We keep hearing from people who fit out our 42U floor cabinets that there's nowhere decent to put the cables. I'd like a vertical perforated cable organizer tray that stands upright at the side of the cabinet and takes no rack space. It should run the full height of the 42 units (1,867 mm). There's 1,950 mm clear, a strip 170 mm wide, and the tray can stand at most 15 mm off the side rails. Cabinets have two or three horizontal side rails, each with a long slot for M6 screws, at heights that differ by model. I don't want fitters drilling.

Think of 200 data cables, 6 mm thick and 25 kg in all, in several bundles side by side, some leaving sideways. People use ties 2.5 to 4.8 mm wide and hook-and-loop tape up to 20 mm. They need a tying place at least every 250 mm, and must be able to loop a tie on from the front. A 20 N tug on one tie mustn't bend anything for good. It should also take the usual cage nuts and clips for 9.5 mm square openings. One person has to carry and fit it, so keep it under 4 kg and not floppy. It's indoors, dry and warm, with fan vibration. Anything metal has to be earthed to the frame, and cable jackets mustn't get cut. Black, like the cabinets.

We'd sell about 3,000 a year, and a 47U version may follow. It's a cheap accessory, so cost matters a lot. We're a normal cabinet maker: welding, laser cutting, presses, machining, profile forming, punching, bending and painting in house, with the usual suppliers for plastics, castings, extrusions, plating and fasteners.

## Design

**What the cables and the cabinet ask for**

The 25 kg of cable hangs along the tray as about 250 N. Spread over the height, that is gentle. The harder case is local: a 20 N tug straight out from the tray on a single tying place. Handling is the third case, since a thin strip almost 1.9 m long can fold while one person carries it.

**Decisions**

1. **An open tray with the cables in front of it.** A closed duct would hide the cables, but 200 cables of 6 mm have a section of 200 × 28 = 5,600 mm². A duct at the brief's limits, 170 × 15 mm, encloses 2,550 mm² at most. A welded wire ladder would fit the room, but it needs many welds and added plates for the square openings. One perforated sheet gives every opening without a joint.

2. **A shallow channel, 1878 × 150 × 10 mm.** The length covers 42U with 11 mm to spare. The back is flat, to sit on the rails, so both flanges turn toward the cables. They are there for stiffness. Carried by its ends, a flat 1.3 mm strip would sag more than 300 mm under its own weight. With the flanges, even the most heavily pierced section has a second moment of area of about 580 mm⁴, and the sag is about 20 mm.

3. **Flat tongues for ties.** With plain slots alone, the fitter must fish the tie out from behind, where the rails leave little room. A tongue cut free on three sides lets a ready-made loop slip on from the front. Raised bridges would also work, but they stand up into the cables.
   - Each tongue is 23 mm long with a 6 mm neck. Its T head is 9.5 mm wide and overhangs the neck by 1.75 mm a side, so the tie can't simply slide off.
   - The window is 28 × 18.5 mm. It leaves 5 mm ahead of the head, or 4.84 mm after painting, just enough for a 4.8 mm tie.
   - Of the four in a row, two lie along the tray with their heads up, so the weight of a bundle drives its tie toward the root. The other two lie across it, for bundles that leave sideways.

4. **1.3 mm S235 steel, settled by the tongue.** The worst tug is on a 2.5 mm tie lying against the head, 15.25 mm from where the neck meets its root fillets.
   - The neck's section modulus is 6 × 1.3² / 6 = 1.69 mm³, so the stress is 20 × 15.25 / 1.69 = 180 MPa. S235 assures 235 MPa, a factor of 1.3.
   - With a 4.8 mm tie the lever is 14.1 mm and the stress 167 MPa.
   - Soft DC01 assures only 140 MPa and could bend. In 1.0 mm S235 the stress would be 305 MPa.
   - Sheet of 2 mm would be stronger, but the tray would weigh 4.3 kg.
   - The roots have 1.5 mm fillets to ease the notch.

5. **Slots for tape and for awkward rails.** Nine slots of 28 × 6.5 mm lie along the tray, side by side at 14.3 mm pitch. Their straight sides are 21.5 mm long, so 20 mm tape lies flat. They also pass an M6 screw after painting, with about 22 mm of adjustment in height.

6. **Squares and fixing holes.** Six squares are punched at 9.7 mm. An 80 µm coat closes them by 0.16 mm to 9.54 mm, which suits cage nuts. Two 6.6 mm holes, 56 mm apart, clear M6 screws. If the two top screws carry cable and tray, each takes about 140 N. On 6 × 1.3 mm of hole edge that is 18 MPa.

7. **One group of openings, repeated ten times at 186.7 mm.** Eight groups would still meet the 250 mm limit, but they would give fewer heights for screws. The windows come nearest to the flanges and leave 9.5 mm of flat steel before the bends, so bending doesn't distort them.

8. **Earthing through the fixing.** The paint would insulate the tray. A bare land 14 mm across is therefore left on the back round each of the two top holes, for a toothed washer or an earth lug.

**From coil to painted tray**

At 3,000 a year, a turret punch with a press brake and a roll line fed by a punching press would both do. I choose the roll line: one stroke makes a whole group with 21 punches, and the same rolls serve a 47U length. The line will be lightly used, at about 5,600 m a year.

- **Strip:** coil slit to 165.1 mm, one thickness throughout.
- **Punching:** done flat, before forming. Punch corners have 0.6 mm radii, and the narrowest bar between slots is 7.8 mm, six thicknesses.
- **Rolling:** both flanges are formed together, which suits the symmetric section. The inside radius is 1.6 mm, for S235 bent along the grain. Beyond the bend, 7.1 mm of flat flange remains for the rolls to hold.
- **Cutting off:** square, in unpierced metal. The nearest openings are 25.7 mm from the top end and 36 mm from the bottom.
- **Deburring:** brushing, to keep burrs under 0.1 mm and protect cable jackets.
- **Finish:** degrease, iron phosphate, mask the two lands, then black polyester powder, RAL 9004, about 80 µm, baked.

**Bought by the installer**

M6 screws, washers and lock nuts (against fan vibration), two toothed washers or an earth lug, and the ties, tape and cage nuts. The tray itself is one piece.

**Fitting it in the cabinet**

1. Hang the tray loosely on its two top screws, bare lands uppermost, with a toothed washer between each land and the rail.
2. Set it plumb, fit the lower screws through holes, slots or squares, and tighten them all.
3. Measure continuity from tray to frame.
4. Lay in the cables and tie them without crushing the jackets.

**Check against the brief**

| Target | Verdict |
|---|---|
| Full 42U, within 1,950 mm | Met: 1878 mm |
| Within 170 mm wide, 15 mm deep | Met: 150 and 10 mm, plus paint |
| Under 4 kg | Met: 2.8 kg |
| One person can carry it, not floppy | Sag of about 20 mm by calculation; handling to be tested. For cabinets with only two rails the section must still be stiffened: see below |
| 25 kg of cable | To be tested. If one crosswise tongue takes a whole group's 25 N edgewise, bending alone gives 25 × 15.25 / 7.8 = 49 MPa, but a bundle that stands off the web also twists the neck, and that stress must be worked out before release |
| 200 cables in several bundles side by side | Not shown: only two tongues in a row, 68 mm apart, suit upright bundles. The bundles' layout must be drawn up first |
| 20 N tug | Met by beam theory at the nominal 1.3 mm: 180 MPa at worst, against 235 MPa; to be tested. At 1.14 mm the stress reaches yield, so the strip's order must rule out thinner sheet |
| Tying place every 250 mm | Met between rails: tongues every 187 mm, with slots between. Missed where a rail covers a row of tongues, as the rows left for looping a tie on are then 2 × 186.7 = 373 mm apart: see below |
| Ties looped on from the front; tape to 20 mm | Met for narrower ties and for tape (21.5 mm straight slot sides), except over a rail. A 4.8 mm tie has only 0.04 mm to spare in the 4.84 mm gap and may have to be tilted: to be tested, and the gap widened if it sticks |
| Cage nuts and clips | Met in size: 9.54 mm squares. The nuts must be of a type for 1.3 mm sheet, and squares that lie over a rail can't take them |
| Any rail height, no drilling | Partly missed: see below |
| Earthed | To be tested on each installation |
| Fan vibration | Lock nuts on the screws; to be tested |
| Jackets not cut | Open: the flange edges still need a hem or an edge trim, see below; then to be tested |
| Black | Met: RAL 9004 |
| Low cost | Not costed: the price of a tray, with its share of rolls and punches, must be known before release |

**Where it is weak**

- The slots cover only about 22 mm of each 187 mm of height; the holes and squares add a few more positions. Some rail spacings will miss them all. The bare lands also need the top rail to meet the top holes, or a separate earth lead. Before release, the tray must get staggered M6 slots that leave no gap in height, and its width, stiffness and weight must be worked out again: the 9.5 mm of flat steel beside the tongues has no room for them.
- A rail behind a row of tongues leaves a tie no way through. Before release, a bare steel spacer must be added on each screw to hold the tray off the rails; 15 − 10 = 5 mm is there for it, the toothed washers and the paint. The model still lacks both the staggered slots and these spacers.
- A single tongue starts to yield at about 26 N with a narrow tie, so a hard wrench bends it for good.
- The open section twists easily until it is bolted. On two rails 1,680 mm apart, a push midway reaches yield at about 4 × 235 × 71 / 1,680 = 40 N, taking the pierced section's modulus as 71 mm³ and no help from the screws' clamping. A middle rail should be used wherever there is one. For cabinets with only two rails this stays open: the section must be stiffened, for instance by hemming the flange edges, and its strength worked out again.
- Bundles that leave sideways cross the flange edges, which are brushed and painted but not rolled over. They must get a hem or an edge trim; the model has neither yet.

design.py (build123d, millimetres) builds the pieces and their assembly, and ends with product, the parts list, where each made piece names the folder of its shop programs. Its other words: bodies: what moves as one, the first standing still; order: each copy with the way it comes from, and how far; stands: false if it is held, hung or bolted down; mounted: what a wall, door or bench holds; part_of: the larger machine; carries: the load of its use; yearly: how many are made in a year; spec: the ratings, loads, sizes and flows of such a product; tools: tool points with their payload.

FILE: design.py
"""Vertical perforated cable tray, 42U x 150, for the side rails of a 19-inch cabinet."""
from build123d import *


# Channel, lying on its back; x = 0 is taken as its top end in the cabinet
LENGTH = 1878
WIDTH = 150
DEPTH = 10
SHEET = 1.3
BEND_R = 1.6  # inside radius, for S235 bent along the grain

# Like groups of four rows of openings; a row's x is that of the first group
GROUPS = 10
GROUP_PITCH = 186.7
PUNCH_R = 0.6  # corner radius of the punches

# Fixing holes: clearance for M6, ISO 273 medium
# On the back, the two top ones each have a bare earth land 14 across for a toothed washer or lug
HOLE_X = 29
HOLE_D = 6.6
HOLES = 2
HOLE_PITCH = 56

# Tongues for cable ties, each in a window; the T head keeps the tie on the neck
TONGUE_X = 65.5
TONGUE_PITCH = 34
TONGUE_ANGLES = (0, 90, 0, 90)  # from -y to +y; at 0 the root lies toward +x
WINDOW_L = 28
WINDOW_W = 18.5
TONGUE_L = 23
NECK_W = 6
HEAD_W = 9.5
HEAD_L = 5
ROOT_R = 1.5  # eases the notch where the neck meets the web
TIE_W = 4.8  # the widest common tie
TONGUE_Y = (WINDOW_W - WINDOW_L) / 4  # leaves equal margins at both flanges

# Slots for ties, for straps to 20 wide, and for M6 screws where a rail misses the fixing holes
SLOT_X = 114
SLOT_L = 28
SLOT_W = 6.5  # passes M6 after coating
SLOTS = 9
SLOT_PITCH = 14.3

# Squares for cage nuts and ring clips
SQUARE_X = 156.5
SQUARE = 9.7  # leaves the 9.5 of EIA-310 after coating
SQUARES = 6
SQUARE_PITCH = 18.6

MATERIAL = "mild steel S235"  # the tongues need its assured yield of 235 MPa


def row(x, count, pitch, y=0):
    """The middles of a row of openings across the web, centred on y."""
    return [(x, y + (i - (count - 1) / 2) * pitch) for i in range(count)]


HOLE_ROW = row(HOLE_X, HOLES, HOLE_PITCH)
TONGUE_ROW = row(TONGUE_X, len(TONGUE_ANGLES), TONGUE_PITCH, TONGUE_Y)
SLOT_ROW = row(SLOT_X, SLOTS, SLOT_PITCH)
SQUARE_ROW = row(SQUARE_X, SQUARES, SQUARE_PITCH)


def tongue_cut():
    """The U-shaped opening round one tongue, about the middle of its window."""
    with BuildSketch() as cut:
        Rectangle(WINDOW_L, WINDOW_W)
        with Locations((WINDOW_L / 2 - TONGUE_L, 0)):
            Rectangle(TONGUE_L, NECK_W, align=(Align.MIN, Align.CENTER), mode=Mode.SUBTRACT)
            Rectangle(HEAD_L, HEAD_W, align=(Align.MIN, Align.CENTER), mode=Mode.SUBTRACT)
        root = (WINDOW_L / 2, 0)
        fillet(cut.vertices().sort_by_distance(root)[2:], PUNCH_R)
        fillet(cut.vertices().sort_by_distance(root)[:2], ROOT_R)
    return cut.sketch


def group_of_openings():
    """Holes, tongue cuts, slots and squares of the first group."""
    with BuildSketch() as group:
        with Locations(HOLE_ROW):
            Circle(HOLE_D / 2)
        for place, angle in zip(TONGUE_ROW, TONGUE_ANGLES):
            with Locations(place):
                add(tongue_cut(), rotation=angle)
        with Locations(SLOT_ROW):
            SlotOverall(SLOT_L, SLOT_W)
        with Locations(SQUARE_ROW):
            RectangleRounded(SQUARE, SQUARE, PUNCH_R)
    return group.sketch


def make_tray():
    openings = group_of_openings()
    with BuildPart() as tray:
        # Web and flanges
        with BuildSketch(Plane.YZ) as section:
            Rectangle(WIDTH, DEPTH, align=(Align.CENTER, Align.MIN))
            with Locations((0, SHEET)):
                Rectangle(WIDTH - 2 * SHEET, DEPTH, align=(Align.CENTER, Align.MIN), mode=Mode.SUBTRACT)
            fillet(section.vertices().group_by(Axis.Y)[1], BEND_R)  # inside of the bends
            fillet(section.vertices().group_by(Axis.Y)[0], BEND_R + SHEET)  # outside
        extrude(amount=LENGTH)

        # Perforation of the web
        with BuildSketch():
            with GridLocations(GROUP_PITCH, 0, GROUPS, 1, align=Align.MIN):
                add(openings)
        extrude(amount=SHEET, mode=Mode.SUBTRACT)
    return tray.part


if __name__ == "__main__":
    tray = make_tray()
    assembly = Compound(children=[
        Location((0, 0, 0)) * tray,  # Tray-1
    ])

product = {
    "name": "Vertical perforated cable tray 42U x 150",
    "yearly": 3000,
    # The paint is a baked powder coat, RAL 9004
    "pieces": {"Tray": {"folder": "tray", "material": MATERIAL, "finish": "black paint"}},
    "bodies": {"tray": ["Tray-1"]},
    "order": [{"put": ["Tray-1"]}],
    "part_of": "19-inch cabinet",
    # In use it is upright, bolted to the side rails by the installer's M6 screws and
    # bonded to the top rail by toothed washers on the earth lands
    "stands": False,
    "mounted": ["Tray-1"],
    # 25 kg of cable hang along the upright tray
    "carries": [{"on": ["Tray-1"], "newtons": 250, "way": [1, 0, 0]}],
    "spec": {
        "size": [LENGTH, WIDTH, DEPTH],
        "grams": 2800,
        "mates": [["Tray-1", f"holes {HOLE_PITCH}"]],
        # The ties are opened and the screws undone first
        "swap": {"pull": [0, 0, 1], "grip": "Tray-1", "tools": True},
        # A tug on a tie that lies against a tongue's head: 170 MPa in the neck, which yields at 28 N
        "loads": [{"on": "Tray-1", "newtons": 20, "way": [0, 0, 1],
                   "at": [TONGUE_X + WINDOW_L / 2 - TONGUE_L + HEAD_L + TIE_W / 2, TONGUE_ROW[2][1], SHEET]}],
    },
}
